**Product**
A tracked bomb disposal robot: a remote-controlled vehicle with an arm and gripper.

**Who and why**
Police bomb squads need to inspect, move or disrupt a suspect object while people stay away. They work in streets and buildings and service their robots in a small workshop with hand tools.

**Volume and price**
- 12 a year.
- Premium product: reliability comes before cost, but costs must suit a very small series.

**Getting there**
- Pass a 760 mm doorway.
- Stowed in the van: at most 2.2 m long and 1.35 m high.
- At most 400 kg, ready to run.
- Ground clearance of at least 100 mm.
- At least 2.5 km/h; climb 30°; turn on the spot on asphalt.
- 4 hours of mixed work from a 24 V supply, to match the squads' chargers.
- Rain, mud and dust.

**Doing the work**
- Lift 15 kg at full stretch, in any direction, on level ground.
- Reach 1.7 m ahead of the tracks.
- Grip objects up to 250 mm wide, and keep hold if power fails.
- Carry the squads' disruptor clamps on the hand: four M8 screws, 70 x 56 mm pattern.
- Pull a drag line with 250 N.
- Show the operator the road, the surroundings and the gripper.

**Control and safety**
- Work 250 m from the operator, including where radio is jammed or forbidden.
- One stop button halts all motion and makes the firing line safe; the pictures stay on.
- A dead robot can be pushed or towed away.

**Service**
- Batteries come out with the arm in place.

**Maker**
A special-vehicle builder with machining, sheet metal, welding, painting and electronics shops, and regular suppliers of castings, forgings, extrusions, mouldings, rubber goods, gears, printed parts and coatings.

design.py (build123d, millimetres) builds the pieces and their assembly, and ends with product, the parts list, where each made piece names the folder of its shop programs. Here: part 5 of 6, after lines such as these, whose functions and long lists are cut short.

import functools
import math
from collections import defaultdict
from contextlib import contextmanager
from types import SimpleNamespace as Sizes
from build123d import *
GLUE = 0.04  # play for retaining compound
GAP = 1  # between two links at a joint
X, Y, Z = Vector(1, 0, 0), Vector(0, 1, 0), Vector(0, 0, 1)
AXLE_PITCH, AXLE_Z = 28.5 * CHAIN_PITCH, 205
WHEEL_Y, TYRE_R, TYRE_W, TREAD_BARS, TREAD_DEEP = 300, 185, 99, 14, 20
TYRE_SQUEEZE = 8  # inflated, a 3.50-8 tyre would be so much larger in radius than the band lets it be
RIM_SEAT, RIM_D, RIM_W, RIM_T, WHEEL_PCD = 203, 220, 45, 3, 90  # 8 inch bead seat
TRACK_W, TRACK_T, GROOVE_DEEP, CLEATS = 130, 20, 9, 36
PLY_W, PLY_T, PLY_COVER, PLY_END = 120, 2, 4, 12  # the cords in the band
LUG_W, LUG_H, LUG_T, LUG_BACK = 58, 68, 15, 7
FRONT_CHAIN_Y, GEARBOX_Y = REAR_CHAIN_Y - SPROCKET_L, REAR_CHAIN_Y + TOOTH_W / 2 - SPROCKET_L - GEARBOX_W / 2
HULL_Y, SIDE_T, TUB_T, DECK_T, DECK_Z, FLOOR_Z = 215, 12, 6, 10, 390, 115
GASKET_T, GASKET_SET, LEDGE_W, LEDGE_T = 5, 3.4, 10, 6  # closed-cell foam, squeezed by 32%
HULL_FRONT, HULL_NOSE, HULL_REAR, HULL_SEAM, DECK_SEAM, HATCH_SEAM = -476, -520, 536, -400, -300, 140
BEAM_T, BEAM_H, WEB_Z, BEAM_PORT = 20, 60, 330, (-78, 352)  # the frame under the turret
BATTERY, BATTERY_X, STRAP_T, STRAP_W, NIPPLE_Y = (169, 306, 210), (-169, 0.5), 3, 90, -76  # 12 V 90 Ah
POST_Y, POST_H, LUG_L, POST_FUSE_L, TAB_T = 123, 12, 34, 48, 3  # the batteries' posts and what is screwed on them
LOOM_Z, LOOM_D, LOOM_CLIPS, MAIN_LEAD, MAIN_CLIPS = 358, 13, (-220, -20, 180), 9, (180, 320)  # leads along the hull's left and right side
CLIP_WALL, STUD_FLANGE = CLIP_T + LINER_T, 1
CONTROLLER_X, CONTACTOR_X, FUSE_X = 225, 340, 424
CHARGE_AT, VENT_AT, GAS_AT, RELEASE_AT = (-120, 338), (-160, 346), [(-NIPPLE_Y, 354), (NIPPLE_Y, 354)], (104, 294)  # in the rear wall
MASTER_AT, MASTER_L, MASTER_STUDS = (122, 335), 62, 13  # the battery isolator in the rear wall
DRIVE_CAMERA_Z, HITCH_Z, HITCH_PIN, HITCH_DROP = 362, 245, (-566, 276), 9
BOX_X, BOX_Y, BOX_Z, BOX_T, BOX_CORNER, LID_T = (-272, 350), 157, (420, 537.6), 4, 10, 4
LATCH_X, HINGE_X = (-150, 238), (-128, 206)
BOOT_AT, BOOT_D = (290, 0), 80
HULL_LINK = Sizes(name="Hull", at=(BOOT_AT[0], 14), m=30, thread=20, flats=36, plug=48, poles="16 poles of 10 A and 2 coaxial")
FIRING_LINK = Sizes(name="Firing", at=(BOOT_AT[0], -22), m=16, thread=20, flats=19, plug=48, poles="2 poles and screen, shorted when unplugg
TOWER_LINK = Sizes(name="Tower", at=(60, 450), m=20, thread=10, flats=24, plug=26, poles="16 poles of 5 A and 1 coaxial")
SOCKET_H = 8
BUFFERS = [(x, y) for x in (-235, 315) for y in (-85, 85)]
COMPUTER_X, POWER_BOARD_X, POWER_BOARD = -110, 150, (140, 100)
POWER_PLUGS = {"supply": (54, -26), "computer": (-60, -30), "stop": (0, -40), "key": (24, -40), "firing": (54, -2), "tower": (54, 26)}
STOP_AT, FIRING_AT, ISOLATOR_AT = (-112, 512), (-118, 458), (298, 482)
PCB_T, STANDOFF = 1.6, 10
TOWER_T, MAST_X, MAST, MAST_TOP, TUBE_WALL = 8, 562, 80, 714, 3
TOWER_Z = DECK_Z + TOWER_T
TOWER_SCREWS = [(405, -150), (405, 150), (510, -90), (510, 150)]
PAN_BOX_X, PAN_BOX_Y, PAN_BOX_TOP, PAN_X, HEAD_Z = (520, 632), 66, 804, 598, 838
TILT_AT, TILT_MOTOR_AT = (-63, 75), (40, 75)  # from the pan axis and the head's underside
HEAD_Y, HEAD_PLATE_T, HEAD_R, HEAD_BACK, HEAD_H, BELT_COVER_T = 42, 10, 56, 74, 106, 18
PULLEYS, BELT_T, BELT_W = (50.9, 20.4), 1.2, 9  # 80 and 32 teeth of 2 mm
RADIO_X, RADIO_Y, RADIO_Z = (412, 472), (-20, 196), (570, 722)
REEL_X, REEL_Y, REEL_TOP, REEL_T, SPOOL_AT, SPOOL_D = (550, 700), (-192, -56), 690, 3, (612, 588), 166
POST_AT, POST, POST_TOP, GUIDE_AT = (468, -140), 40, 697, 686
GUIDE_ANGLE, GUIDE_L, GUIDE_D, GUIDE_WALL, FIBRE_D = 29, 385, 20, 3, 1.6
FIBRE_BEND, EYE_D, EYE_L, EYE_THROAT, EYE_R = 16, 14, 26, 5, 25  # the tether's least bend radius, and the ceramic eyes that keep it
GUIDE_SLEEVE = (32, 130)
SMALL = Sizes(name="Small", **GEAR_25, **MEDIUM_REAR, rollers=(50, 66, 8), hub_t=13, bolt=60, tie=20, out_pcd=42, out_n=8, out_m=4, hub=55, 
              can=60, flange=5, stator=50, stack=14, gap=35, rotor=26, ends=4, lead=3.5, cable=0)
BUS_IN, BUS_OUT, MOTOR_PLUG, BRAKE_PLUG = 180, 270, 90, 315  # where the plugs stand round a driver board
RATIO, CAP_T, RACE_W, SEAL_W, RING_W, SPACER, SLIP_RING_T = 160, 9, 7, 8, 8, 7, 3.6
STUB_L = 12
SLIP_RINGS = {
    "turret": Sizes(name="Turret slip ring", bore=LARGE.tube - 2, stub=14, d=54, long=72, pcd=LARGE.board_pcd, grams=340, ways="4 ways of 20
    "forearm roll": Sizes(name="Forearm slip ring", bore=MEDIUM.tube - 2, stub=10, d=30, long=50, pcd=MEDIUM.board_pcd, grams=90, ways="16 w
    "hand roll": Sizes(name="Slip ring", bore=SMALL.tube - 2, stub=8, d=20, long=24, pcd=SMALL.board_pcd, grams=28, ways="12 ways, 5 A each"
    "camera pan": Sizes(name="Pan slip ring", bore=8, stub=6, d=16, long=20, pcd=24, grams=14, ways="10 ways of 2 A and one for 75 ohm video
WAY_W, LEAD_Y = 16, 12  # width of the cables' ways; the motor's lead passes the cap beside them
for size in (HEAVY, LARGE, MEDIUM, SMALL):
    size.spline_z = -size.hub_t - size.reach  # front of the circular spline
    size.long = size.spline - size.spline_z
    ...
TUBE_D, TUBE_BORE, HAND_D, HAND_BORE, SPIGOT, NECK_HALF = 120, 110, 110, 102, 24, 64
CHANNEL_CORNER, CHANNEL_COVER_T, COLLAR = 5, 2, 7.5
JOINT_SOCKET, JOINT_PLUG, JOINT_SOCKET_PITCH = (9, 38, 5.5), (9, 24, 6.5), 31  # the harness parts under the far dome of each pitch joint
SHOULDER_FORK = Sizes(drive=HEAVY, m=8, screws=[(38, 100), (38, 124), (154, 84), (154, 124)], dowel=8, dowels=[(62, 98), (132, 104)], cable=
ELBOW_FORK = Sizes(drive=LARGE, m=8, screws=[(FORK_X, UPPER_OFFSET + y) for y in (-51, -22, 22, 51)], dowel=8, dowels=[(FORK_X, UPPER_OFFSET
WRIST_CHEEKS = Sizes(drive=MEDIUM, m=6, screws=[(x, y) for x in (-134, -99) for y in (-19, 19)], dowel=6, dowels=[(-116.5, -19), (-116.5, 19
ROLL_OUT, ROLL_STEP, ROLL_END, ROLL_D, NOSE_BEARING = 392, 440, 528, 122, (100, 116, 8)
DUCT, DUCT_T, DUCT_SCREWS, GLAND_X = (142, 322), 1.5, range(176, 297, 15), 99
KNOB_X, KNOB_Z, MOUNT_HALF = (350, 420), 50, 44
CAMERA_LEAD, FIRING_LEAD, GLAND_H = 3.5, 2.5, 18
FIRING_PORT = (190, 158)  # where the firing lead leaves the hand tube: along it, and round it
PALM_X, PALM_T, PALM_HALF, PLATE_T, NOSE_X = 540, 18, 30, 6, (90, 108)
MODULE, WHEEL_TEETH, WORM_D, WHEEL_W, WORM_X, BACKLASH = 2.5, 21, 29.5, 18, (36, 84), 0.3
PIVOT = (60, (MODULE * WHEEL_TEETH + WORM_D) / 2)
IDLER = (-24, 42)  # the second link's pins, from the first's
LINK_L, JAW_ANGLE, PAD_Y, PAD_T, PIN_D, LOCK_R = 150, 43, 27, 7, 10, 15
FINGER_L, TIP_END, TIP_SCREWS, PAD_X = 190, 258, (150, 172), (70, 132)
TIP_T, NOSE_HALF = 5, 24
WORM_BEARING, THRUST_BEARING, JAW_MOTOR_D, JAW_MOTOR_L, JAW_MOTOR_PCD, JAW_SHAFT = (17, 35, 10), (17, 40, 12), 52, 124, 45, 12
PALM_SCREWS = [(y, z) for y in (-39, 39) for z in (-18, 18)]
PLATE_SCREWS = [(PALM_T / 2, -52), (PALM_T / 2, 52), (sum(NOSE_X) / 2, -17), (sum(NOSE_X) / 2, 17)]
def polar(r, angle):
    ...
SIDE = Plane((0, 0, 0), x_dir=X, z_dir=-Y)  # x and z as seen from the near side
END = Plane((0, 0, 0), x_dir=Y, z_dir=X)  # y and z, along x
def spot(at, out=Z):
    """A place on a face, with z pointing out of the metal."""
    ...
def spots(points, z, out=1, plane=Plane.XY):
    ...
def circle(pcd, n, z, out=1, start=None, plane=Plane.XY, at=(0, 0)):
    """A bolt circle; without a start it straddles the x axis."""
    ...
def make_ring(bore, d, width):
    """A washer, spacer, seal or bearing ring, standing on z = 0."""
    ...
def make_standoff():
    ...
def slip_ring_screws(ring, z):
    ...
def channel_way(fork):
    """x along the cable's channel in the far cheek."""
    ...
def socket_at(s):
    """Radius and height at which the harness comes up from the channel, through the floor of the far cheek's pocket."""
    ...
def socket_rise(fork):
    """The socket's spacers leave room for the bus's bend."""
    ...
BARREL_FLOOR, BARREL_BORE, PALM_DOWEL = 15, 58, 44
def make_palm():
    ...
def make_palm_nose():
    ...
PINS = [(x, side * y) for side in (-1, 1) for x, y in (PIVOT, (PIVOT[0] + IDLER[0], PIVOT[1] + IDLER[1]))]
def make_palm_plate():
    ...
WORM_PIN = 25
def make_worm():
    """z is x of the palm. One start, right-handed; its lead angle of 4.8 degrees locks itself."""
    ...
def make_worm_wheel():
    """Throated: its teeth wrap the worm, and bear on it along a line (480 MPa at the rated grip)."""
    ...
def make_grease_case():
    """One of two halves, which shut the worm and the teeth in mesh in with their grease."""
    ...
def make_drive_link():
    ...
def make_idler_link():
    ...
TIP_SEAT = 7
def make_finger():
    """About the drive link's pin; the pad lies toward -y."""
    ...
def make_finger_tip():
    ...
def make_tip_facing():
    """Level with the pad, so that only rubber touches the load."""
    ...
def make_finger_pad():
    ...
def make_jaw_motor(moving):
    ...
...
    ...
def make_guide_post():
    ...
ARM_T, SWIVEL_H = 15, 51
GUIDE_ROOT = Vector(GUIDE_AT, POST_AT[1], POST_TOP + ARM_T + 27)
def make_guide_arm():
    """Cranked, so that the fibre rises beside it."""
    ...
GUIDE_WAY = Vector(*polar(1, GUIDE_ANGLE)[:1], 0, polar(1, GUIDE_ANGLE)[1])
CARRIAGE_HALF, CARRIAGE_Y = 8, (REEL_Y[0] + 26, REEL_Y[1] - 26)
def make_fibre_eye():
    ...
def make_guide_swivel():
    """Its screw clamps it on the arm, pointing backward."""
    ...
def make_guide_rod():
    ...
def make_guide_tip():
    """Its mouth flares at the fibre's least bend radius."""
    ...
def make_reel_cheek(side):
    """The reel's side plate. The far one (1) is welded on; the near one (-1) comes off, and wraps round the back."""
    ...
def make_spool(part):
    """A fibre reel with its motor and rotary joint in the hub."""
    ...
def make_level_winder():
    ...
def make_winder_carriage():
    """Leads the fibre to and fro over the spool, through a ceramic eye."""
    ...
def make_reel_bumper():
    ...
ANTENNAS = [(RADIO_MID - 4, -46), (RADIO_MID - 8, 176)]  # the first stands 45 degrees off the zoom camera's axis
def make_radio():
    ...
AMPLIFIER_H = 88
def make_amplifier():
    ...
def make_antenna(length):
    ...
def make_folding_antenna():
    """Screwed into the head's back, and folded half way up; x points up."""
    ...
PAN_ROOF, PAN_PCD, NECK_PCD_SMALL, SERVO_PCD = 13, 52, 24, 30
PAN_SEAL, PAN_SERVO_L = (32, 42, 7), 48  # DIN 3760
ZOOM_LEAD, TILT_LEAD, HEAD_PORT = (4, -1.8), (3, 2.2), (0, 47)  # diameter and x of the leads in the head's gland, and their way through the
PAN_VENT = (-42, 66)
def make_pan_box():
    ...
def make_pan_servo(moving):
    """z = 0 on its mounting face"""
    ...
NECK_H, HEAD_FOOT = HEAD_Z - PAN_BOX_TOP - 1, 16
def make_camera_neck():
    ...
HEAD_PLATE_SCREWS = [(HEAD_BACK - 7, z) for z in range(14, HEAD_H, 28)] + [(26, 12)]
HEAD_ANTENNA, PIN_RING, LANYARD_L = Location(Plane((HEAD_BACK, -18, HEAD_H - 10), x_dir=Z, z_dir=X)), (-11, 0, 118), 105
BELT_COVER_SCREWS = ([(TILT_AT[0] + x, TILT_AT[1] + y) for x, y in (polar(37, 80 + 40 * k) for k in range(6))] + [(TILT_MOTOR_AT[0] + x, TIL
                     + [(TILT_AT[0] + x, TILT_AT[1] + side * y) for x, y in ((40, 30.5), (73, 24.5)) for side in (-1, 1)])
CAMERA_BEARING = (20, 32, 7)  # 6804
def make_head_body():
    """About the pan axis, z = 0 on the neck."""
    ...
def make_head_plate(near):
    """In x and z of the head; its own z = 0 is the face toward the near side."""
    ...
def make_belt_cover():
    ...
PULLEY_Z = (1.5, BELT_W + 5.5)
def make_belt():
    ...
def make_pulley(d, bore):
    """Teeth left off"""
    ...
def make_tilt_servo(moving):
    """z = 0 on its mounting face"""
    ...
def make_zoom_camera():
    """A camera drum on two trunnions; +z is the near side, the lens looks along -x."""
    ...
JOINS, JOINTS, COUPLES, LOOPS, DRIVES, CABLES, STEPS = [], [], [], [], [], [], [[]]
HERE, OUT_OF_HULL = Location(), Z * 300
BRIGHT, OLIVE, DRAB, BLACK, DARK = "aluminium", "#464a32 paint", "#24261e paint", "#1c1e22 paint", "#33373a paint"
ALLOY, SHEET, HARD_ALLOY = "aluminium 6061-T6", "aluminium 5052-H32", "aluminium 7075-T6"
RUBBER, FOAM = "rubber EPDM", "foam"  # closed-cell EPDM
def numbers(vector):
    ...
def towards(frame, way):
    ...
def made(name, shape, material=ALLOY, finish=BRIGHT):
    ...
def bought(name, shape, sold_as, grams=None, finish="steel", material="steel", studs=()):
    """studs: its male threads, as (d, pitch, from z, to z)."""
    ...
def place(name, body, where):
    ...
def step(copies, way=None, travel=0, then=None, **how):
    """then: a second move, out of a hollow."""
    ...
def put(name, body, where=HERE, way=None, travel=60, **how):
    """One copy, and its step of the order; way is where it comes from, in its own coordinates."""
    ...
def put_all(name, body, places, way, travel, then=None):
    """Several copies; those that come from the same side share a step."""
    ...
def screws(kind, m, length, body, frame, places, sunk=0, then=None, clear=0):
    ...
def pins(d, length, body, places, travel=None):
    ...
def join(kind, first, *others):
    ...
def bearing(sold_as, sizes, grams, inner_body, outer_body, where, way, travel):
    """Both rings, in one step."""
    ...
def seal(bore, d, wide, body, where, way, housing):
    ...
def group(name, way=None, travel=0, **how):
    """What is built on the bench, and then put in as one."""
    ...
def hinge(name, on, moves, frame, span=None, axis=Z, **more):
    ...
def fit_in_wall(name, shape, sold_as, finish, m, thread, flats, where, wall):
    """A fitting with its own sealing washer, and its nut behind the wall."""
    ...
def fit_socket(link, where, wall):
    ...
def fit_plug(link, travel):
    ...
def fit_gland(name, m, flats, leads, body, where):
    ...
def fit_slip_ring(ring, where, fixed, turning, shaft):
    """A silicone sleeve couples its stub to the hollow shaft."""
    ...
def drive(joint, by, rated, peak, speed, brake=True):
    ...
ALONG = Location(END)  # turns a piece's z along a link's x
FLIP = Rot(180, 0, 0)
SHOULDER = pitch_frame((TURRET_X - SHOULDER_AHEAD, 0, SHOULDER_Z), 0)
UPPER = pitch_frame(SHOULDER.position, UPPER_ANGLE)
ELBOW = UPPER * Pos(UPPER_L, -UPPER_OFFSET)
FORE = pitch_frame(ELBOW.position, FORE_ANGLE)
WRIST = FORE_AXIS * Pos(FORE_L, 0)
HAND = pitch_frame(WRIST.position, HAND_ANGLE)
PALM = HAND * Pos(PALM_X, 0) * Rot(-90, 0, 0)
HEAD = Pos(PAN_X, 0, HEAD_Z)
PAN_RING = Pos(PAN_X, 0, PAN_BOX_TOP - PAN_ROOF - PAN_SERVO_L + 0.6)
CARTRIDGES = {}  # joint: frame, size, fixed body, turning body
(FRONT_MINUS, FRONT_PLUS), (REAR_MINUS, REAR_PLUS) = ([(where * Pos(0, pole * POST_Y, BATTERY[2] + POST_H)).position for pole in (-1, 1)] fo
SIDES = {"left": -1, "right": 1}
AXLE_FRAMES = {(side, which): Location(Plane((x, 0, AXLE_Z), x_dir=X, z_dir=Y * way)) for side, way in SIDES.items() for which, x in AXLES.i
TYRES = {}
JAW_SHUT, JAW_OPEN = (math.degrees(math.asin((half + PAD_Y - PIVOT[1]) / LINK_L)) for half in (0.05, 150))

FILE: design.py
def build_gripper():
    axis, (_, _, wide) = PALM * ALONG, WORM_BEARING
    motor = "brushless planetary gear motor 52 mm, 24 V 90 W, 36 rpm, 18 N m, with spring-applied brake, encoder and built-in CAN driver with a 120 ohm terminator"
    with group("palm", towards(PALM, X), 130):
        palm = put(made("Palm", make_palm(), HARD_ALLOY), "gripper", PALM)
        join("press", palm, *pins(6, 16, "gripper", [PALM * spot((9, PALM_DOWEL, 0), -X)]))
        case = place(bought("Jaw motor", make_jaw_motor(False), motor, 1100, "grey steel"), "gripper", axis)
        shaft = place(bought("Jaw motor shaft", make_jaw_motor(True), motor, 30), "worm", axis)
        step([case, shaft], towards(PALM, -X), 40)
        screws("Cap", 4, 20, "gripper", PALM, circle(JAW_MOTOR_PCD, 4, PALM_T, start=0, plane=END), 4.5)
        with group("worm", towards(PALM, X), 30):
            worm = put(made("Worm", make_worm(), "alloy steel 42CrMo4", "nickel"), "worm", axis)
            back = bearing("angular contact ball bearing 7003 2RS, 17 x 35 x 10", WORM_BEARING, 40, "worm", "gripper", axis * Pos(0, 0, PALM_T - wide), -Z, 14)
            front = bearing("angular contact ball bearing 7203 2RS, 17 x 40 x 12", THRUST_BEARING, 65, "worm", "gripper", axis * Pos(0, 0, NOSE_X[0]), Z, 14)
        join("press", worm, *pins(5, 20, "worm", [axis * spot((-10, 0, WORM_PIN), X)], 24))
        nose = put(made("Palm nose", make_palm_nose(), HARD_ALLOY), "gripper", PALM, X, 16)
        join("press", worm, back[0], front[0]), join("glue", back[1], palm), join("glue", front[1], nose)
    screws("Cap", 6, 20, "gripper", PALM, spots(PALM_SCREWS, PALM_T, 1, END), 6.5)
    hinge("worm", "gripper", "worm", axis)
    for jaw, frame in (("jaw", PALM), ("other jaw", PALM * FLIP)):
        pivot, idler = frame * Pos(*PIVOT), frame * Pos(*PIVOT) * Pos(*IDLER)
        swing, reach = Rot(0, 0, JAW_ANGLE), Pos(*polar(LINK_L, JAW_ANGLE))
        root = pivot * reach
        with group(jaw, towards(frame, Y), 30):
            bar = put(made("Drive link", make_drive_link(), HARD_ALLOY), jaw, pivot * swing)
            wheel = place(made("Worm wheel", make_worm_wheel(), "phosphor bronze", "bronze"), jaw, pivot * Rot(0, 0, 180 * (jaw != "jaw")))
            step([wheel], towards(pivot * swing, -X), 60)
            join("press", bar, *pins(6, 55, jaw, [pivot * swing * Pos(0, y, -27.5) for y in (-LOCK_R, LOCK_R)], 62))
            finger = put(made("Finger", make_finger(), HARD_ALLOY), jaw + " finger", root, X, 40)
            join("press", bar, *pins(PIN_D, 55, jaw, [root * Pos(0, 0, -27.5)], 62))
            second = put(made("Idler link", make_idler_link(), HARD_ALLOY), jaw + " idler", idler * swing, Y, 40)
            join("press", second, *pins(PIN_D, 55, jaw + " idler", [idler * reach * Pos(0, 0, -27.5)], 62))
            face = root * Location(SIDE) * Pos(0, 0, PAD_Y - PAD_T)
            join("glue", finger, put(made("Finger pad", make_finger_pad(), "rubber NR", "black rubber"), jaw + " finger", face, Z, 10))
            tip = put(made("Finger tip", make_finger_tip(), "stainless steel 420", "#6a625a steel"), jaw + " finger", face, Z, 10)
            join("glue", tip, put(made("Tip facing", make_tip_facing(), "rubber NBR", "black rubber"), jaw + " finger", face * Pos(0, 0, TIP_T), Z, 10))
            screws("Cap", 5, 12, jaw + " finger", root, [spot((x, PAD_T - PAD_Y + TIP_SEAT, 0), Y) for x in TIP_SCREWS])
        hinge(jaw, "gripper", jaw, pivot, (round(JAW_SHUT - JAW_ANGLE, 2), round(JAW_OPEN - JAW_ANGLE, 2)) if jaw == "jaw" else None)
        hinge(jaw + " finger", jaw, jaw + " finger", root), hinge(jaw + " idler", "gripper", jaw + " idler", idler)
        LOOPS.append({"between": [jaw + " idler", jaw + " finger"], "at": numbers((idler * reach).position), "axis": numbers(towards(frame, Z))})
        COUPLES.append({"follows": "worm", "drive": jaw, "ratio": -WHEEL_TEETH, "between": [worm, wheel]} if jaw == "jaw" else {"follows": jaw, "drive": "worm", "ratio": -1 / WHEEL_TEETH, "between": [wheel, worm]})
    plates = []
    for frame in (PALM, PALM * FLIP):
        join("glue", palm, put(made("Grease case", make_grease_case(), "PA12", "black plastic"), "gripper", frame, Z, 40))  # set in silicone
        plates.append(put(made("Palm plate", make_palm_plate(), HARD_ALLOY), "gripper", frame * Pos(0, 0, PALM_HALF), Z, 10))
        screws("Button", 6, 14, "gripper", frame, spots(PLATE_SCREWS, PALM_HALF + PLATE_T))
    for pin in pins(PIN_D, 70, "gripper", [PALM * Pos(x, y, -35) for x, y in PINS], 76):
        join("press", pin, *plates)
    drive("jaw", (case, shaft), 66, 70, 10)  # for each jaw: the worm passes 35% of the work, and a finger presses with 440 N


def build_box():
    put_all(bought("Box buffer", make_buffer(), "rubber buffer mount 30 x 30 M8, stud and tapped hole", 50, "black rubber", "rubber", [(8, 1.25, 0, -20)]), "hull", [Pos(x, y, DECK_Z) for x, y in BUFFERS], Z, 24)
    put(bought("Cable boot", make_boot(), f"rubber conduit boot {BOOT_D} x 30", 70, "black rubber", "rubber EPDM"), "hull", Pos(*BOOT_AT, DECK_Z), Z, 14)
    with group("deck box", Z, 20):
        with group("box shell"):
            floor = put(made("Box floor", make_box_floor(), SHEET, OLIVE), "hull")
            walls = [put(made(name, make_box_wall(side), SHEET, OLIVE), "hull", HERE, Y * side, 170) for name, side in (("Box near wall", -1), ("Box far wall", 1))]
            join("weld", floor, *walls), join("weld", *walls)  # TIG
        put_all(bought("Board standoff", make_standoff(), f"hexagon standoff M3 x {STANDOFF}, brass", 1.6, "brass", "brass"), "hull", [Pos(x, y, BOX_FLOOR) for x, y in POWER_BOARD_POSTS], Z, 130)
        screws("Cap", 3, 8, "hull", HERE, spots(POWER_BOARD_POSTS, BOX_Z[0], -1))
        put(made("Power board", make_power_board(), "FR4", "green"), "hull", Pos(POWER_BOARD_X, 0, BOX_FLOOR + STANDOFF), Z, 130)
        screws("Cap", 3, 6, "hull", HERE, spots(POWER_BOARD_POSTS, BOX_FLOOR + STANDOFF + PCB_T))
        put(bought("Computer", make_computer(), "fanless vehicle computer with terminated CAN ports, video inputs, tilt sensor, fibre modem and switched 12 and 24 V ports, 12 V 30 W", 2100, BLACK, "aluminium"), "hull", Pos(0, 0, BOX_FLOOR), Z, 130)
        screws("Cap", 4, 8, "hull", HERE, spots(COMPUTER_SCREWS, BOX_FLOOR + 3))
        stop, firing, tower = spots([STOP_AT, FIRING_AT, TOWER_LINK.at], BOX_X[1], 1, END)
        fit_in_wall("Stop button", make_stop_button(), "low-profile mushroom emergency stop switch, M22, 24 high, two NC contacts of 24 V 3 A", "red plastic", 22, 13, 27, stop, BOX_T)
        fit_in_wall("Firing switch", make_firing_switch(), "isolated two-pole firing switch 24 V with safe/arm key, M22, CAN; shorts its line when safe or without supply", "#8a8f62 plastic", 22, 13, 27, firing, BOX_T)
        fit_socket(TOWER_LINK, tower, BOX_T)
        put(bought("Key switch", make_isolator(), "key switch 24 V 10 A, two poles, with splash guard", 70, "black plastic", "PA6"), "hull", HERE, -Y, 45)
        screws("Button", 4, 10, "hull", HERE, spots(ISOLATOR_SCREWS, BOX_Y + 5, 1, SIDE))
    screws("Cap", 8, 10, "hull", HERE, spots(BUFFERS, BOX_FLOOR), clear=120)
    fit_plug(HULL_LINK, 160), fit_plug(FIRING_LINK, 160), fit_plug(TOWER_LINK, 20)
    with group("box lid", Z, 20):
        lid = put(made("Box lid", make_box_lid(), SHEET, OLIVE), "lid")
        join("glue", lid, put(made("Lid gasket", make_lid_gasket(), FOAM, "black rubber"), "lid", Pos(0, 0, LID_Z - GASKET_T), -Z, 10))
        put_all(bought("Latch keeper", make_keeper(), "keeper for rotary draw latch, zinc steel", 18, "zinc steel"), "lid", [Pos(x, 0) for x in LATCH_X], Z, 10)
        screws("Button", 4, 6, "lid", HERE, spots([p for x in LATCH_X for p in KEEPER_SCREWS(x)], LID_TOP + FITTING_T))
    for x in HINGE_X:  # the two hold the lid's 3.5 N m at any angle; a thumb under each keeper lifts it with 12 N
        leaves = [place(bought(name, make_hinge(body == "lid"), "offset torque hinge 50 mm, 2.1 N m, zinc steel", 32, "zinc steel"), body, Pos(x, 0)) for name, body in (("Hinge wall leaf", "hull"), ("Hinge lid leaf", "lid"))]
        step(leaves, Y, 30)
        screws("Button", 4, 6, "lid", HERE, spots(HINGE_LID(x), LID_TOP + FITTING_T))
        screws("Button", 4, 6, "hull", HERE, spots(HINGE_WALL(x), -BOX_Y - FITTING_T, -1, SIDE))
    latches = dict(zip(("front latch", "rear latch"), LATCH_X))
    for latch, x in latches.items():  # the cam under the wing, which draws the blade down, is left out
        halves = [place(bought(name, make_latch(body == latch), "rotary draw latch 90 x 50 with self-locking cam, zinc steel, 900 N", 42, "zinc steel"), body, Pos(x, 0)) for name, body in (("Latch base", "hull"), ("Latch blade", latch))]
        step(halves, -Y, 20)
        screws("Button", 4, 6, "hull", HERE, spots(LATCH_SCREWS(x), BOX_Y + FITTING_T, 1, SIDE))
        hinge(latch, "hull", latch, Pos(x, *LATCH_PIN), (0, 60), X, holds_by=halves)
    hinge("lid", "hull", "lid", Pos(HINGE_X[1], *HINGE_PIN), (0, 110), -X, holds_by=leaves, after={**dict.fromkeys(latches, 60), "shoulder": 85, "elbow": 80})


GUIDE = Location(Plane(GUIDE_ROOT + GUIDE_WAY * 4, z_dir=GUIDE_WAY))
SPOOL = Pos(SPOOL_AT[0], REEL_MID, SPOOL_AT[1]) * Location(SIDE)


def build_tower():
    with group("tower", Z, 30):
        with group("tower frame"):  # MIG fillet welds
            base, posts = put(made("Tower base", make_tower_base(), ALLOY, DARK), "hull", Pos(0, 0, DECK_Z)), {}
            for post, shape, at, top, top_shape, top_at in (
                    ("Mast", make_mast(), (MAST_X, 0), "Mast cap", make_mast_cap(), Pos(0, 0, MAST_TOP - SHELF_T)),
                    ("Radio post", make_radio_post(), (RADIO_MID, RADIO_POST_Y), "Radio shelf", make_radio_shelf(), Pos(0, 0, RADIO_Z[0] - SHELF_T)),
                    ("Guide post", make_guide_post(), POST_AT, "Guide arm", make_guide_arm(), Pos(0, POST_AT[1], POST_TOP))):
                posts[post] = put(made(post, shape, "aluminium 6063-T6", DARK), "hull", Pos(*at, TOWER_Z), Z, 20)
                join("weld", posts[post], base, put(made(top, top_shape, ALLOY, DARK), "hull", top_at, Z, 20))
            join("weld", base, put(made("Reel far cheek", make_reel_cheek(1), SHEET, DARK), "hull", HERE, X, 160))
        grommet = bought("Grommet", make_grommet(), "push-in rubber cable bush for a 16 mm hole", 2, "black rubber", "rubber EPDM")
        join("press", put(grommet, "hull", spot((MAST_X - MAST / 2, MAST_PORT_Y, TUBE_PORT), -X), Z, 10), posts["Mast"])
        build_camera()
        with group("fibre guide", Z, 10):
            swivel = put(made("Guide swivel", make_guide_swivel(), ALLOY, "#d9d3c0 paint"), "hull", Pos(GUIDE_AT, POST_AT[1], POST_TOP + ARM_T))
            rod = put(made("Guide rod", make_guide_rod(), "stainless steel 304", "stainless steel"), "hull", GUIDE, Z, 34)
            join("glue", swivel, put(bought("Fibre eye", make_fibre_eye(), f"polished ceramic guide eye {EYE_D} x {EYE_L}, flared at R{EYE_R}", 10, "white", "ceramic"), "hull", GUIDE * Pos(0, 0, -21), -Z, 40))
            sleeve = bought("Guide sleeve", make_ring(GUIDE_D + GLUE, GUIDE_D + 4, GUIDE_SLEEVE[1] - GUIDE_SLEEVE[0]), "heavy-wall shrink sleeve, adhesive lined", 14, "black plastic", "plastic")
            join("glue", rod, put(sleeve, "hull", GUIDE * Pos(0, 0, GUIDE_SLEEVE[0]), Z, GUIDE_L))
            join("glue", rod, swivel, put(made("Guide tip", make_guide_tip(), ALLOY, "#d9d3c0 paint"), "hull", GUIDE * Pos(0, 0, GUIDE_L), Z, 22))
        screws("Hex", 8, 25, "hull", HERE, [spot((GUIDE_AT, POST_AT[1], POST_TOP), -Z)], then=-Y * 100)
        reel = "fibre reel with hub motor 24 V 20 W and optical rotary joint, 300 m"
        axle = place(bought("Reel axle", make_spool("axle"), reel, 900), "hull", SPOOL)
        drum = place(bought("Reel drum", make_spool("drum"), reel, 700, "#77797c paint", "aluminium"), "spool", SPOOL)
        step([axle, drum, place(bought("Reel fibre", make_spool("fibre"), reel, 900, "#f09a38 plastic", "optical fibre"), "spool", SPOOL)], -Y, 150)
        screws("Button", 8, 16, "hull", HERE, spots([SPOOL_AT], -REEL_Y[1], -1, SIDE), then=X * 120)
        sold_as = "fibre level winder with lead screw, ceramic eye and gear motor, 24 V 10 W"
        winder = [place(bought(name, shape, sold_as, grams, "#a9aaac paint", "aluminium"), body, HERE)
                  for name, shape, grams, body in (("Level winder", make_level_winder(), 900, "hull"), ("Winder carriage", make_winder_carriage(), 50, "winder carriage"))]
        step(winder, -Y, 150)
        span = [CARRIAGE_Y[0] + CARRIAGE_HALF - POST_AT[1], CARRIAGE_Y[1] - CARRIAGE_HALF - POST_AT[1]]
        JOINTS.append({"name": "winder", "type": "slide", "on": "hull", "moves": "winder carriage", "at": [WINDER_BAR[0], POST_AT[1], WINDER_BAR[1]], "axis": [0, 1, 0], "range": span})
        drive("winder", winder, 60, 120, 10, False)
        screws("Flat", 5, 16, "hull", HERE, spots(WINDER_SCREWS, DECK_Z, -1))
        guard = put(made("Reel near cheek", make_reel_cheek(-1), SHEET, "#525446 paint"), "hull", HERE, -Y, 150)
        join("glue", guard, put(bought("Reel bumper", make_reel_bumper(), "self-adhesive rubber bumper 22 x 16 x 16", 6, "#33373a rubber", "rubber"), "hull", Pos(REEL_X[1], REEL_Y[0] + 18, 542), X, 10))
        screws("Button", 8, 16, "hull", HERE, spots([SPOOL_AT], -REEL_Y[0], 1, SIDE))
        screws("Button", 4, 10, "hull", HERE, spots(REEL_SCREWS, -REEL_Y[0], 1, SIDE))
        hinge("spool", "hull", "spool", SPOOL)
        drive("spool", (axle, drum), 0.8, 2, 1250, False)
        put(bought("Radio", make_radio(), "data and video radio, 24 V 25 W, IP67", 2400, "#20262c paint", "aluminium"), "hull", HERE, Z, 20)
        screws("Cap", 6, 16, "hull", HERE, spots(RADIO_SCREWS, RADIO_Z[0] - SHELF_T, -1))
        stud = [(10, 1.5, 0, -8)]
        put(bought("Amplifier", make_amplifier(), "mast-head radio amplifier, 50 ohm, 12 V 8 W", 260, "#a8aca8 paint", "aluminium", stud), "hull", Pos(*ANTENNAS[1], RADIO_Z[1]), Z, 12)
        put_all(bought("Whip antenna", make_antenna(225), "whip antenna 225 mm, 50 ohm", 45, "black plastic", "plastic", stud), "hull", [Pos(*ANTENNAS[0], RADIO_Z[1]), Pos(*ANTENNAS[1], RADIO_Z[1] + AMPLIFIER_H)], Z, 12)
    screws("Cap", 8, 16, "hull", HERE, spots(TOWER_SCREWS, TOWER_Z))


def build_camera():
    roof = Pos(PAN_X, 0, PAN_BOX_TOP - PAN_ROOF)
    near = HEAD * Location(SIDE) * Pos(0, 0, HEAD_Y + HEAD_PLATE_T)
    far, tilt = HEAD * Location(SIDE) * Pos(0, 0, -HEAD_Y), HEAD * Location(SIDE) * Pos(*TILT_AT)
    with group("pan-tilt camera", Z, 20):
        box = put(made("Pan box", make_pan_box()), "hull", Pos(0, 0, MAST_TOP))
        seal(*PAN_SEAL, "hull", Pos(PAN_X, 0, PAN_BOX_TOP - PAN_SEAL[2]), Z, box)
        servo = "hollow-shaft servo actuator 24 V 15 W, 100 to 1, 3.3 N m, encoder"
        pan = [place(bought("Pan servo" + " output" * moving, make_pan_servo(moving), servo, (340, 60)[moving], "grey steel"), ("hull", "camera head")[moving], roof) for moving in (False, True)]
        step(pan, -Z, 100)
        screws("Flat", 3, 20, "hull", roof, circle(PAN_PCD, 4, PAN_ROOF))
        fit_slip_ring(SLIP_RINGS["camera pan"], PAN_RING, "hull", "camera head", pan[1])
        screws("Cap", 3, 8, "hull", PAN_RING, slip_ring_screws(SLIP_RINGS["camera pan"], -SLIP_RING_T), clear=30)
        put(made("Camera neck", make_camera_neck()), "camera head", HEAD * Pos(0, 0, -NECK_H), Z, 10)
        put(made("Head body", make_head_body()), "camera head", HEAD, Z, 10)
        screws("Flat", 4, 55, "camera head", HEAD, circle(NECK_PCD_SMALL, 4, HEAD_FOOT))
        fit_gland("Head gland", 12, 15, [ZOOM_LEAD, TILT_LEAD], "camera head", HEAD * Pos(0, 0, HEAD_FOOT))
        camera = put(bought("Zoom camera", make_zoom_camera(), "zoom camera in a drum housing with trunnions, 12 V 6 W, IP67", 750, BLACK, "aluminium"), "camera", tilt, -X, 80)
        for name, frame, is_near in (("Head far plate", far, False), ("Head near plate", near, True)):
            out = Z if is_near else -Z
            with group(name.lower(), towards(frame, out), 80):
                plate = put(made(name, make_head_plate(is_near), ALLOY, "#a9abb0 paint"), "camera head", frame)
                inner, outer = bearing("deep groove ball bearing 20 x 32 x 7 2RS", CAMERA_BEARING, 20, "camera", "camera head", tilt * Pos(0, 0, HEAD_Y if is_near else -HEAD_Y - CAMERA_BEARING[2]), -out, 10)
                join("glue", outer, plate), join("press", inner, camera)
                if is_near:
                    servo, motor = "geared servo motor 24 V 8 W, 1.3 N m, encoder", near * Pos(*TILT_MOTOR_AT, -HEAD_PLATE_T)
                    nod = [place(bought("Tilt servo" + " shaft" * moving, make_tilt_servo(moving), servo, (260, 8)[moving], "grey steel"), ("camera head", "tilt motor")[moving], motor) for moving in (False, True)]
                    step(nod, towards(near, -Z), 29)
                    screws("Flat", 3, 16, "camera head", near, circle(SERVO_PCD, 4, 0, at=TILT_MOTOR_AT))
            screws("Flat", 4, 16, "camera head", frame, spots(HEAD_PLATE_SCREWS, *((0, 1) if is_near else (-HEAD_PLATE_T, -1))))
        fit_gland("Tilt gland", 10, 14, [(TILT_LEAD[0], 0)], "camera head", far * spots([TILT_MOTOR_AT], -HEAD_PLATE_T, -1)[0])
        pulleys = []
        for word, d, bore, teeth, at, body, shaft in (("Large", PULLEYS[0], CAMERA_BEARING[0], 80, TILT_AT, "camera", camera), ("Small", PULLEYS[1], 6, 32, TILT_MOTOR_AT, "tilt motor", nod[1])):
            pulleys.append(put(bought(word + " pulley", make_pulley(d, bore + GLUE), f"timing pulley 2GT, {teeth} teeth, D-bore {bore}", teeth / 2, BRIGHT, "aluminium"), body, near * Pos(*at), Z, 17))
            join("glue", pulleys[-1], shaft)
        belt = put(bought("Tilt belt", make_belt(), f"timing belt 2GT, {BELT_W} wide, 320 long", 4, "black rubber", "rubber"), "camera head", near * Pos(0, 0, PULLEY_Z[0] + 2),
                   in_place="wound")  # endless, and put on together with the pulleys
        put(made("Belt cover", make_belt_cover(), "acetal (POM)", "#23252b plastic"), "camera head", near, Z, 20)
        screws("Cap", 3, 20, "camera head", near, spots(BELT_COVER_SCREWS, BELT_COVER_T), 3)
        put(bought("Folding antenna", make_folding_antenna(), "folding video antenna 200 mm, 50 ohm", 70, "#2a2e34 plastic", "plastic", [(8, 1.25, 0, -7)]), "camera head", HEAD * HEAD_ANTENNA, Z, 10)
        put(bought("Pan box vent", make_wall_fitting(8, 7, 15, 24), "screw-in breather vent M8, IP67", 8, BRIGHT, "aluminium", [(8, 1.25, 0, -7)]), "hull", Pos(0, 0, MAST_TOP) * spots([PAN_VENT], PAN_BOX_X[1], 1, END)[0], Z, 10)
    screws("Cap", 5, 16, "hull", HERE, spots(PAN_SCREWS, MAST_TOP - SHELF_T, -1), then=X * 200)
    hinge("camera pan", "hull", "camera head", HEAD, (-180, 180)), hinge("camera tilt", "camera head", "camera", tilt, (-90, 90), -Z), hinge("tilt motor", "camera head", "tilt motor", motor, axis=-Z)
    COUPLES.append({"follows": "tilt motor", "drive": "camera tilt", "between": pulleys[::-1], "belt": belt})
    drive("camera pan", pan, 3.3, 4.8, 40, False), drive("camera tilt", nod, 3, 3.6, 30, False)


def build_wheels():
    for (side, which), frame in AXLE_FRAMES.items():
        body, middle = f"{side} {which} wheel", frame * Pos(0, 0, WHEEL_Y)
        with group(body, towards(frame, Z), 90):
            rim = made("Rim half", make_rim_half(), "steel DC01", "#4c4b38 paint")
            halves = [put(rim, body, middle), put(rim, body, middle * FLIP, Z, 50)]
            valve = put(bought("Tyre valve", make_valve(), "the inner tube's valve, with cap", 9, "black rubber", "rubber"), body, middle * VALVE, Z, 10)
            tyre = bought("Tyre", make_tyre(), f"pneumatic lug tyre 3.50-8, {2 * (TYRE_R + TYRE_SQUEEZE)} x {TYRE_W}, with inner tube", 3300, "#2b2a27 rubber", "rubber")
            TYRES[body] = put(tyre, body, middle if side == "right" else middle * Rot(0, 180, 0), Z, 100)  # levered over the flange
            join("weld", *halves), join("press", valve, halves[0]), join("glue", TYRES[body], *halves)  # bead cement: wet, the beads' friction alone is only twice the drive's torque
        screws("Hex", 10, 20, body, middle, circle(WHEEL_PCD, 4, RIM_T))
    for side, way in SIDES.items():
        frame = Location(Plane((0, way * WHEEL_Y, AXLE_Z), x_dir=-X * way, z_dir=Y * way))
        # The endless band has its guide strips bonded in beforehand, is laid over the flat tyres, and is tensioned to some 2 kN by inflating them to 2.5 bar.
        # The tyres are its take-up: they would stretch it by 50 mm. A band 0.1% long, a tyre 1.6% small and 3 mm of wear together use 41 of these.
        # Wet (friction 0.4), the two end tyres pass a side's 1130 N with 0.5 kN of tension, and the robot's weight on the lower run adds 650 N.
        band = put(made("Track band", make_track_band(), "rubber NR", "#4b4842 rubber"), "hull", frame, in_place="wound")
        ply = bought("Cord ply", make_cord_ply(), f"rubberised aramid cord fabric {PLY_W} x {PLY_T}, wound endless, 60 kN", 880, "#b8a040 plastic", "aramid fabric")
        join("overmould", band, put(ply, "hull", frame, in_place="wound"))
        COUPLES.append({"follows": f"{side} front wheel", "drive": f"{side} rear wheel", "between": [TYRES[f"{side} {which} wheel"] for which in ("front", "rear")], "belt": band})
        for edge in (-1, 1):
            join("glue", band, put(made("Guide strip", make_guide_strip(), "rubber NR", "#1e1f23 rubber"), "hull", frame * Pos(0, 0, edge * (TRACK_W - LUG_T) / 2), in_place="wound"))


# Rails
#   24 V: two 12 V 90 Ah batteries in series, through 225 A on the plus post, the isolator in the rear wall and the fuse block's 175 A. The charging socket joins it through 20 A.
#   With the isolator off the whole fuse block is dead.
#   24 V drives: behind the main contactor. It feeds the traction controller (2 x 53 A rated, 2 x 80 A for seconds) and the block's second section, from which each of the
#   arm's drives has a fuse and a pair of cores of its own: 20 A and 1.5 mm2 for turret, shoulder and elbow, 7.5 A and 0.5 mm2 for the wrist's three, 5 A and 0.5 mm2 for the jaws.
#   24 V logic, 7 A at most: through 15 A in the block, the key switch and 10 A on the power board. It feeds the 12 V converter, both contacts of the stop button and, through the
#   computer's switched ports, hand camera and aiming unit (0.4 A) and the radio with its amplifier (1.4 A).
#   24 V run, 2.8 A: behind the stop button's first contact. It feeds the contactor's coil and, through a diode, pan and tilt servos (1 A), reel and level winder (1.3 A).
#   24 V firing: behind its second contact and 2 A on the power board. It is the firing switch's only supply; the computer gives that isolated CAN alone.
#   12 V, 3.7 A: converter on the power board; computer (30 W), drive camera and zoom camera.
#   3.3 and 5 V: on each driver board.
# Loads
#   Traction motors, their brakes and encoders: the controller's two channels, one 12 mm cable each.
#   Each arm joint: three half bridges for the motor and a switch for the brake on its driver board, which also reads the Hall sensors and both magnet rings.
#   A shunt under the bridges measures the motor's current: the controller holds it to DRIVER_AMPS, and a comparator ends any pulse that passes the board's limit.
#   The arm's bus is these pairs (PTFE, loose in a braid) and CAN. A board's first plug takes its own pair and CAN, its second hands CAN on; the other pairs pass by.
#   CAN is one line: computer, traction controller, the fuse block's terminals, the six boards, jaw motor. Computer and jaw motor each end it with 120 ohm.
#   Bus, camera lead and firing pair go through the slip rings of turret and forearm roll, and through a plug at each pitch joint: no length passes more than one hollow shaft.
#   Jaw motor and its brake: its own driver, through the slip ring, two ways a pole.
#   Hand camera: one lead (coaxial video, 24 V, serial) from a video input of the computer. The aiming unit hangs on the camera's second port.
#   Disruptor: one screened pair from the firing switch to the terminals on the hand. It fires with the key at arm and two commands from the computer.
#   With the stop button pressed all 13 drives lose power, the brakes of tracks and arm close, and the firing switch shorts its line; computer, cameras and radio stay on.
#   The computer's tilt sensor shortens the reach to the side on a slope.
#   Leads are drawn through the hollow shafts with their crimped contacts on, and these are then clicked into the plugs' housings.
BUS = {"turret": 8, "shoulder": 7.5, "elbow": 6.5, "forearm roll": 5.5, "wrist": 5, "hand roll": 4.5}  # its diameter on the way to each joint


def cable(d, *legs, finish="black rubber", bend=None):
    """Each leg is (body, frame, corner, ...). The corners are rounded to three diameters or more."""
    stops = [(body, (frame * Pos(Vector(p))).position) for body, frame, *points in legs for p in points]
    ways = [(b - a).normalized() for (_, a), (_, b) in zip(stops, stops[1:])]
    through = [[stops[0][0], numbers(stops[0][1]), numbers(ways[0])]]
    for (body, p), a, b in zip(stops[1:], ways, ways[1:]):
        reach = (bend or 3.05 * d) * math.tan(math.radians(a.get_angle(b)) / 2)
        for at, way in ((p - a * reach, a), (p + b * reach, b)):
            if (at - Vector(through[-1][1])).length > 1:
                through.append([body, numbers(at), numbers(way)])
    through.append([stops[-1][0], numbers(stops[-1][1]), numbers(ways[-1])])
    CABLES.append({"d": d, "finish": finish, "through": through})

def plug(joint, angle, out):
    """The leg that comes down on to a plug on a driver board."""
    frame, s, fixed, _ = CARTRIDGES[joint]
    return fixed, frame, (*polar(s.plug_r, angle), s.board_z - out), (*polar(s.plug_r, angle), s.board_z - PCB_T)


def backward(leg):
    return *leg[:2], *leg[:1:-1]


def lane(d, to):
    """How far a cable of that diameter lies to the side, where the two leads run beside the bus to a joint."""
    return 0.5 + {CAMERA_LEAD: -1, FIRING_LEAD: 1}.get(d, 0) * (BUS[to] + d) / 2


def into_ring(joint, out, y=0):
    """From behind into a slip ring's body."""
    frame, s, fixed, _ = CARTRIDGES[joint]
    end = s.end_z - SLIP_RINGS[joint].long
    return fixed, frame, (y, 0, end - out), (y, 0, end)


def out_of_ring(joint, y):
    """From its stub through the cable tube, with which it turns."""
    frame, s, _, turning = CARTRIDGES[joint]
    return turning, frame, (y, 0, s.end_z + STUB_L), (y, 0, -20)


FORKS = {"shoulder": (SHOULDER_FORK, SHOULDER), "elbow": (ELBOW_FORK, ELBOW), "wrist": (WRIST_CHEEKS, WRIST)}


def far_side(joint):
    """The fork, its body, and a frame on the far cheek's inner face with x along the channel."""
    (fork, frame), body = FORKS[joint], CARTRIDGES[joint][3]
    return fork, body, frame * Pos(0, 0, fork.drive.half + GAP) * Location(channel_way(fork))


def to_socket(joint, y):
    """From the fork's base along the far cheek, and up into the socket."""
    (fork, body, frame), d = far_side(joint), BUS[joint]
    (x, floor), start, channel = socket_at(fork.drive), math.hypot(*fork.cable) + d / 2, CHANNEL_COVER_T + d / 2 + 0.3
    return body, frame, (start, y, -fork.drive.half - GAP), (start, y, channel), (x, y, channel), (x, y, floor + socket_rise(fork))


def through_shaft(joint, d):
    """From the plug round the far dome, and through the shaft."""
    (fork, body, frame), (drive_at, s, fixed, _) = far_side(joint), CARTRIDGES[joint]
    (x, floor), side = socket_at(s), lane(d, joint)
    y = -side if joint == "elbow" else side
    top = floor + socket_rise(fork) + JOINT_SOCKET[2] + JOINT_PLUG[2]
    crest = top + 3.1 * BUS[joint]
    return (body, frame, (x, y, top), (x, y, crest), (0, y, crest), (0, y, -20)), (fixed, drive_at, (0, side, s.board_z), (0, side, s.board_z - 29))


def along_can(joint, reach, y, out):
    """From behind a board round its flat, along the can's groove and out into the knuckle."""
    frame, s, fixed, _ = CARTRIDGES[joint]
    turn = -s.long - s.flange - 4.5
    return fixed, frame, (s.groove_r - 3, y, s.board_z - out), (s.groove_r, y, s.brake_z - 4), (s.groove_r, y, turn), (reach, y, turn)


def turret_way(d):
    y = lane(d, "shoulder")
    return out_of_ring("turret", -y), to_socket("shoulder", y)


def upper_arm_way(d, out):
    y = lane(d, "elbow")
    return along_can("shoulder", 150, y, out), ("upper arm", UPPER, (300, 20 + y, -20), (400, y, 0)), to_socket("elbow", -y)


def forearm_way(d, out):
    y = lane(d, "forearm roll")
    return along_can("elbow", 78 + 0.6 * y, y, out), ("forearm", FORE, (90, 67.5 + y, -33))


def wrist_way(d):
    y = lane(d, "wrist")
    return out_of_ring("forearm roll", -y), to_socket("wrist", y)


def wire_arm():
    for joint, (frame, s, fixed, _) in CARTRIDGES.items():  # motor with its Hall sensors, and brake; the potting in the cap's notch is left out
        cable(s.lead, (fixed, frame, (s.lead_from, LEAD_Y, s.stack_z - s.stack - s.ends), (s.lead_x, LEAD_Y, s.brake_z - 1), (s.lead_x, LEAD_Y, s.board_z - 24)), plug(joint, MOTOR_PLUG, 24))
        cable(2, (fixed, frame, *[(*polar(s.brake / 2 + r, -22), z) for r, z in ((0, s.board_z + SPACER + 6), (4.5, s.board_z + SPACER), (4.5, s.board_z - 16))]), plug(joint, BRAKE_PLUG, 16))
    onward = lambda joint, out: backward(plug(joint, BUS_OUT, out))
    for joint, d in (("turret", BUS["shoulder"]), ("forearm roll", BUS["wrist"]), ("hand roll", 3)):
        cable(d, onward(joint, SLIP_RINGS[joint].long + 32), into_ring(joint, 24))
    cable(BUS["shoulder"], *turret_way(BUS["shoulder"]))
    cable(BUS["elbow"], onward("shoulder", 23), *upper_arm_way(BUS["elbow"], 23))
    cable(BUS["forearm roll"], onward("elbow", 23), *forearm_way(BUS["forearm roll"], 23), plug("forearm roll", BUS_IN, 70))
    cable(BUS["wrist"], *wrist_way(BUS["wrist"]))
    cable(BUS["hand roll"], onward("wrist", 20), along_can("wrist", 130, lane(BUS["hand roll"], "hand roll"), 20), plug("hand roll", BUS_IN, 50))
    for joint in FORKS:
        cable(BUS[joint], *through_shaft(joint, BUS[joint]), plug(joint, BUS_IN, 29))
    cable(3, ("gripper", CARTRIDGES["hand roll"][0], (0, 0, SMALL.end_z + STUB_L), (0, 0, PALM_X - ROLL_OUT - JAW_MOTOR_L)))
    for d in (CAMERA_LEAD, FIRING_LEAD):
        cable(d, *turret_way(d))
        cable(d, *through_shaft("shoulder", d), *upper_arm_way(d, 20))
        cable(d, *through_shaft("elbow", d), *forearm_way(d, 20), into_ring("forearm roll", 40, 2 * lane(d, "wrist")))
        cable(d, *wrist_way(d))
    into_hand, top = lambda d: (*through_shaft("wrist", d), along_can("wrist", 64, lane(d, "hand roll"), 20)), HAND_D / 2
    cable(CAMERA_LEAD, *into_hand(CAMERA_LEAD),
          ("hand", HAND, (80, -7, -24), (GLAND_X + 3, -7, -22), (GLAND_X, 24, 0), (GLAND_X, top + 36, 0), (50, top + 50, 0), (36, top + 84, 0), (70, top + 88, 0), (96, top + 30, 14), (112, top + 5, 14), (392, top + 5, 14)))
    x, r = FIRING_PORT[0], HAND_D / 2 + 3
    cable(FIRING_LEAD, *into_hand(FIRING_LEAD),
          ("hand", HAND, (x - 1, *polar(20, FIRING_PORT[1])), (x - 1, *polar(r, FIRING_PORT[1])), (DUCT[1] + 4, *polar(r, FIRING_PORT[1])), (DUCT[1] + 8, -MOUNT_HALF - 5, KNOB_Z), (KNOB_X[0] - 10, -MOUNT_HALF - 5, KNOB_Z)))
    cable(4, ("hand", HAND, (215, 178, 0), (215, 200, 0), (250, 196, -10), (262, 140, -22), (370, 134, -24), (386, 116, -25), (400, 116, -25)))


def hull(*points):
    return "hull", HERE, *points


# Where each lead enters its connector on the deck, and, if it runs forward, where it lies in the clips
DECK_WAYS = {"logic": (HULL_LINK, 4.5, 4.5), "CAN": (HULL_LINK, -4.5, 4.5), "drive camera": (HULL_LINK, 4.5, -4.5), "hand camera": (HULL_LINK, -4.5, -4.5), "firing": (FIRING_LINK, 0, 0)}
LOOM = {"bus": (0, 2.4), "drive camera": (0, -4.4), "hand camera": (-3.8, -2.4), "firing": (3.8, -2.4)}


def at_deck(lead, z):
    """From that height straight into the plug above the deck, or into the socket under it."""
    link, dx, dy = DECK_WAYS[lead]
    return [(link.at[0] + dx, link.at[1] + dy, level) for level in (z, DECK_Z + SOCKET_H + link.plug if z > DECK_Z else DECK_Z - link.thread)]


def past_batteries(lead, start, end, inward):
    """Forward through the clips under the left ledge, and inward between the batteries and the cross beam."""
    y, z = LOOM[lead][0] - INSIDE + STUD_FLANGE + CLIP_WALL + LOOM_D / 2, LOOM[lead][1] + LOOM_Z
    return [*(at_deck(lead, z)[::-1] if lead in DECK_WAYS else []), (start, y, z), (end, y, z), (end, inward, z)]


def wire_hull():
    floor, barrel, lens = INNER_FLOOR, Vector(LUG_L, 0, 6.5), DRIVE_CAMERA_Z - 4
    wall, studs = INSIDE - STUD_FLANGE - CLIP_WALL - MAIN_LEAD / 2, [Vector(HULL_REAR - TUB_T - MASTER_L, MASTER_AT[0] + side * MASTER_STUDS, MASTER_AT[1]) for side in (1, -1)]
    cable(MAIN_LEAD, hull(FRONT_PLUS + barrel, REAR_MINUS + barrel - X * 2 * LUG_L))  # battery link
    cable(MAIN_LEAD, hull((REAR_PLUS.X + POST_FUSE_L, POST_Y, LOOM_Z), (80, POST_Y, LOOM_Z), (MAIN_CLIPS[0] - 30, wall, LOOM_Z), (MAIN_CLIPS[1] + 30, wall, LOOM_Z), studs[0] - X * 50, studs[0]), finish="red rubber")
    cable(MAIN_LEAD, hull(studs[1], studs[1] - X * 40, (FUSE_X + 4, 36, 290), (FUSE_X + 26, 36, floor + 80), (FUSE_X + 26, 36, floor + 30)), finish="red rubber")
    cable(MAIN_LEAD, hull((FUSE_X + 20, 0, floor + 30), (FUSE_X + 20, 0, floor + 130), (CONTACTOR_X + 12, 0, floor + 130), (CONTACTOR_X + 12, 0, floor + 62)), finish="red rubber")
    cable(MAIN_LEAD, hull((CONTACTOR_X - 12, 0, floor + 62), (CONTACTOR_X - 12, 0, floor + 110), (CONTROLLER_X + 40, 0, floor + 110), (CONTROLLER_X + 40, 0, floor + 34)), finish="red rubber")
    x, top = CONTROLLER_X - 100, floor + BATTERY[2] + 6
    cable(MAIN_LEAD, hull(FRONT_MINUS + barrel, FRONT_MINUS + barrel + X * 30, (-45, POST_Y - 30, top), (x, POST_Y - 30, top), (x, 0, top - 60), (x, 0, floor + 20), (CONTROLLER_X - 54, 0, floor + 20)))
    for side in (-1, 1):
        y = side * GEARBOX_Y
        cable(12, hull((CONTROLLER_X - 10, side * 26, floor + 34), (CONTROLLER_X - 10, side * 26, AXLE_Z + 112), (CONTROLLER_X - 10, y, AXLE_Z + 112), (CONTROLLER_X - 10, y, AXLE_Z + 56)))
    for at in RELEASES:  # Bowden cables to the brakes' levers
        cable(5, hull((HULL_REAR - 24, *at), (AXLE_PITCH + RELEASE_X, *at)))
    for x, (y, z) in zip(BATTERY_X, GAS_AT):  # hoses lead the batteries' gas out of the hull
        cable(6, hull((x + 6, y, z - 8), (HULL_REAR - 80, y, z - 8), (HULL_REAR - 50, y, z), (HULL_REAR - 24, y, z)), finish="clear")
    bridge = lambda start, end, y, z: hull((start[0], y, floor + start[1]), (start[0], y, floor + z), (end, y, floor + z), (end, y, floor + 30))
    cable(7, bridge((CONTACTOR_X, 62), FUSE_X - 20, -16, 95), finish="red rubber")  # to the arm's fuses
    cable(3, bridge((CONTACTOR_X, 62), FUSE_X - 20, 14, 85))  # the coil
    cable(6, bridge((CONTROLLER_X + 40, 34), FUSE_X, 24, 100))  # to the negative stud
    cable(4, bridge((CONTROLLER_X + 40, 34), FUSE_X - 32, -34, 75))  # CAN, on to the terminals where the arm's bus starts
    cable(7, hull((HULL_REAR - 24, *CHARGE_AT), (FUSE_X + 50, *CHARGE_AT), (FUSE_X + 26, -36, 300), (FUSE_X + 26, -36, floor + 30)))
    cable(6, hull((FUSE_X, -18, floor + 30), (FUSE_X, -18, 290), *at_deck("logic", 330)))  # logic supply, negative and the coil
    cable(4, hull((CONTROLLER_X + 14, 0, floor + 34), (CONTROLLER_X + 14, 0, 260), *at_deck("CAN", 300)))
    cable(BUS["turret"], hull((FUSE_X - 14, -38, floor + 30), (FUSE_X - 14, -38, 316), *past_batteries("bus", 290, DECK_SEAM + 24, -110), (DECK_SEAM + 24, -110, 171)), plug("turret", BUS_IN, 130))
    forward = past_batteries("drive camera", 250, DECK_SEAM + 17, BEAM_PORT[0])
    cable(4, hull(*forward, (HULL_FRONT + 18, *forward[-1][1:]), (HULL_FRONT + 18, 0, lens), (HULL_FRONT, 0, lens)))
    for lead, d, start, x, y in (("hand camera", CAMERA_LEAD, 235, DECK_SEAM + 30, -70), ("firing", FIRING_LEAD, 220, DECK_SEAM + 36, -60)):
        cable(d, hull(*past_batteries(lead, start, x, y), (x, y, 183)), into_ring("turret", 38, 2 * lane(d, "shoulder")))


def wire_box():
    board, level, switch = BOX_FLOOR + STANDOFF + PCB_T, BOX_FLOOR + 30, Vector(BOX_X[1] - 44, *FIRING_AT)
    up_from = lambda name, top: [(POWER_BOARD_X + POWER_PLUGS[name][0], POWER_PLUGS[name][1], z) for z in (board, top)]
    port = lambda y: (COMPUTER_X + 100, y, level)
    cable(6, hull(*up_from("supply", 490), (255, 55, 490), *at_deck("logic", 490)))
    for lead, d, y, top in (("hand camera", CAMERA_LEAD, 8, 505), ("CAN", 4, 16, 512), ("drive camera", 4, 0, 520)):
        cable(d, hull(port(y), (40, y, level), (60, y, top), *at_deck(lead, top)))
    cable(FIRING_LEAD, hull(switch + Y * 5, switch + (-16, 5, 0), (BOOT_AT[0], -70, 472), *at_deck("firing", 472)))
    cable(3, hull(port(-64), (230, -64, level), switch + (-40, -3, -4), switch + (0, -3, -4)))  # the firing switch's CAN
    cable(3, hull(*up_from("firing", 470), switch + (-56, -3, 4), switch + (0, -3, 4)), finish="red rubber")  # its supply
    cable(5, hull(*up_from("computer", 470), (30, -30, 470), (10, -30, level), port(-30)))
    cable(5, hull(*up_from("stop", STOP_AT[1]), (240, *STOP_AT), (BOX_X[1] - 44, *STOP_AT)))  # a pair for each contact
    cable(4, hull(*up_from("key", ISOLATOR_AT[1]), (ISOLATOR_AT[0], -70, ISOLATOR_AT[1]), (ISOLATOR_AT[0], 36 - BOX_Y, ISOLATOR_AT[1])))
    socket = Vector(BOX_X[1] - TOWER_LINK.thread, *TOWER_LINK.at)
    cable(7, hull(port(socket.Y + 3), socket + (-60, 3, 0), socket + Y * 3))  # the tower's signals, and the supply of radio and zoom camera
    cable(4, hull(*up_from("tower", 470), socket + (-50, -4, 0), socket - Y * 4), finish="red rubber")  # the supply of its four drives
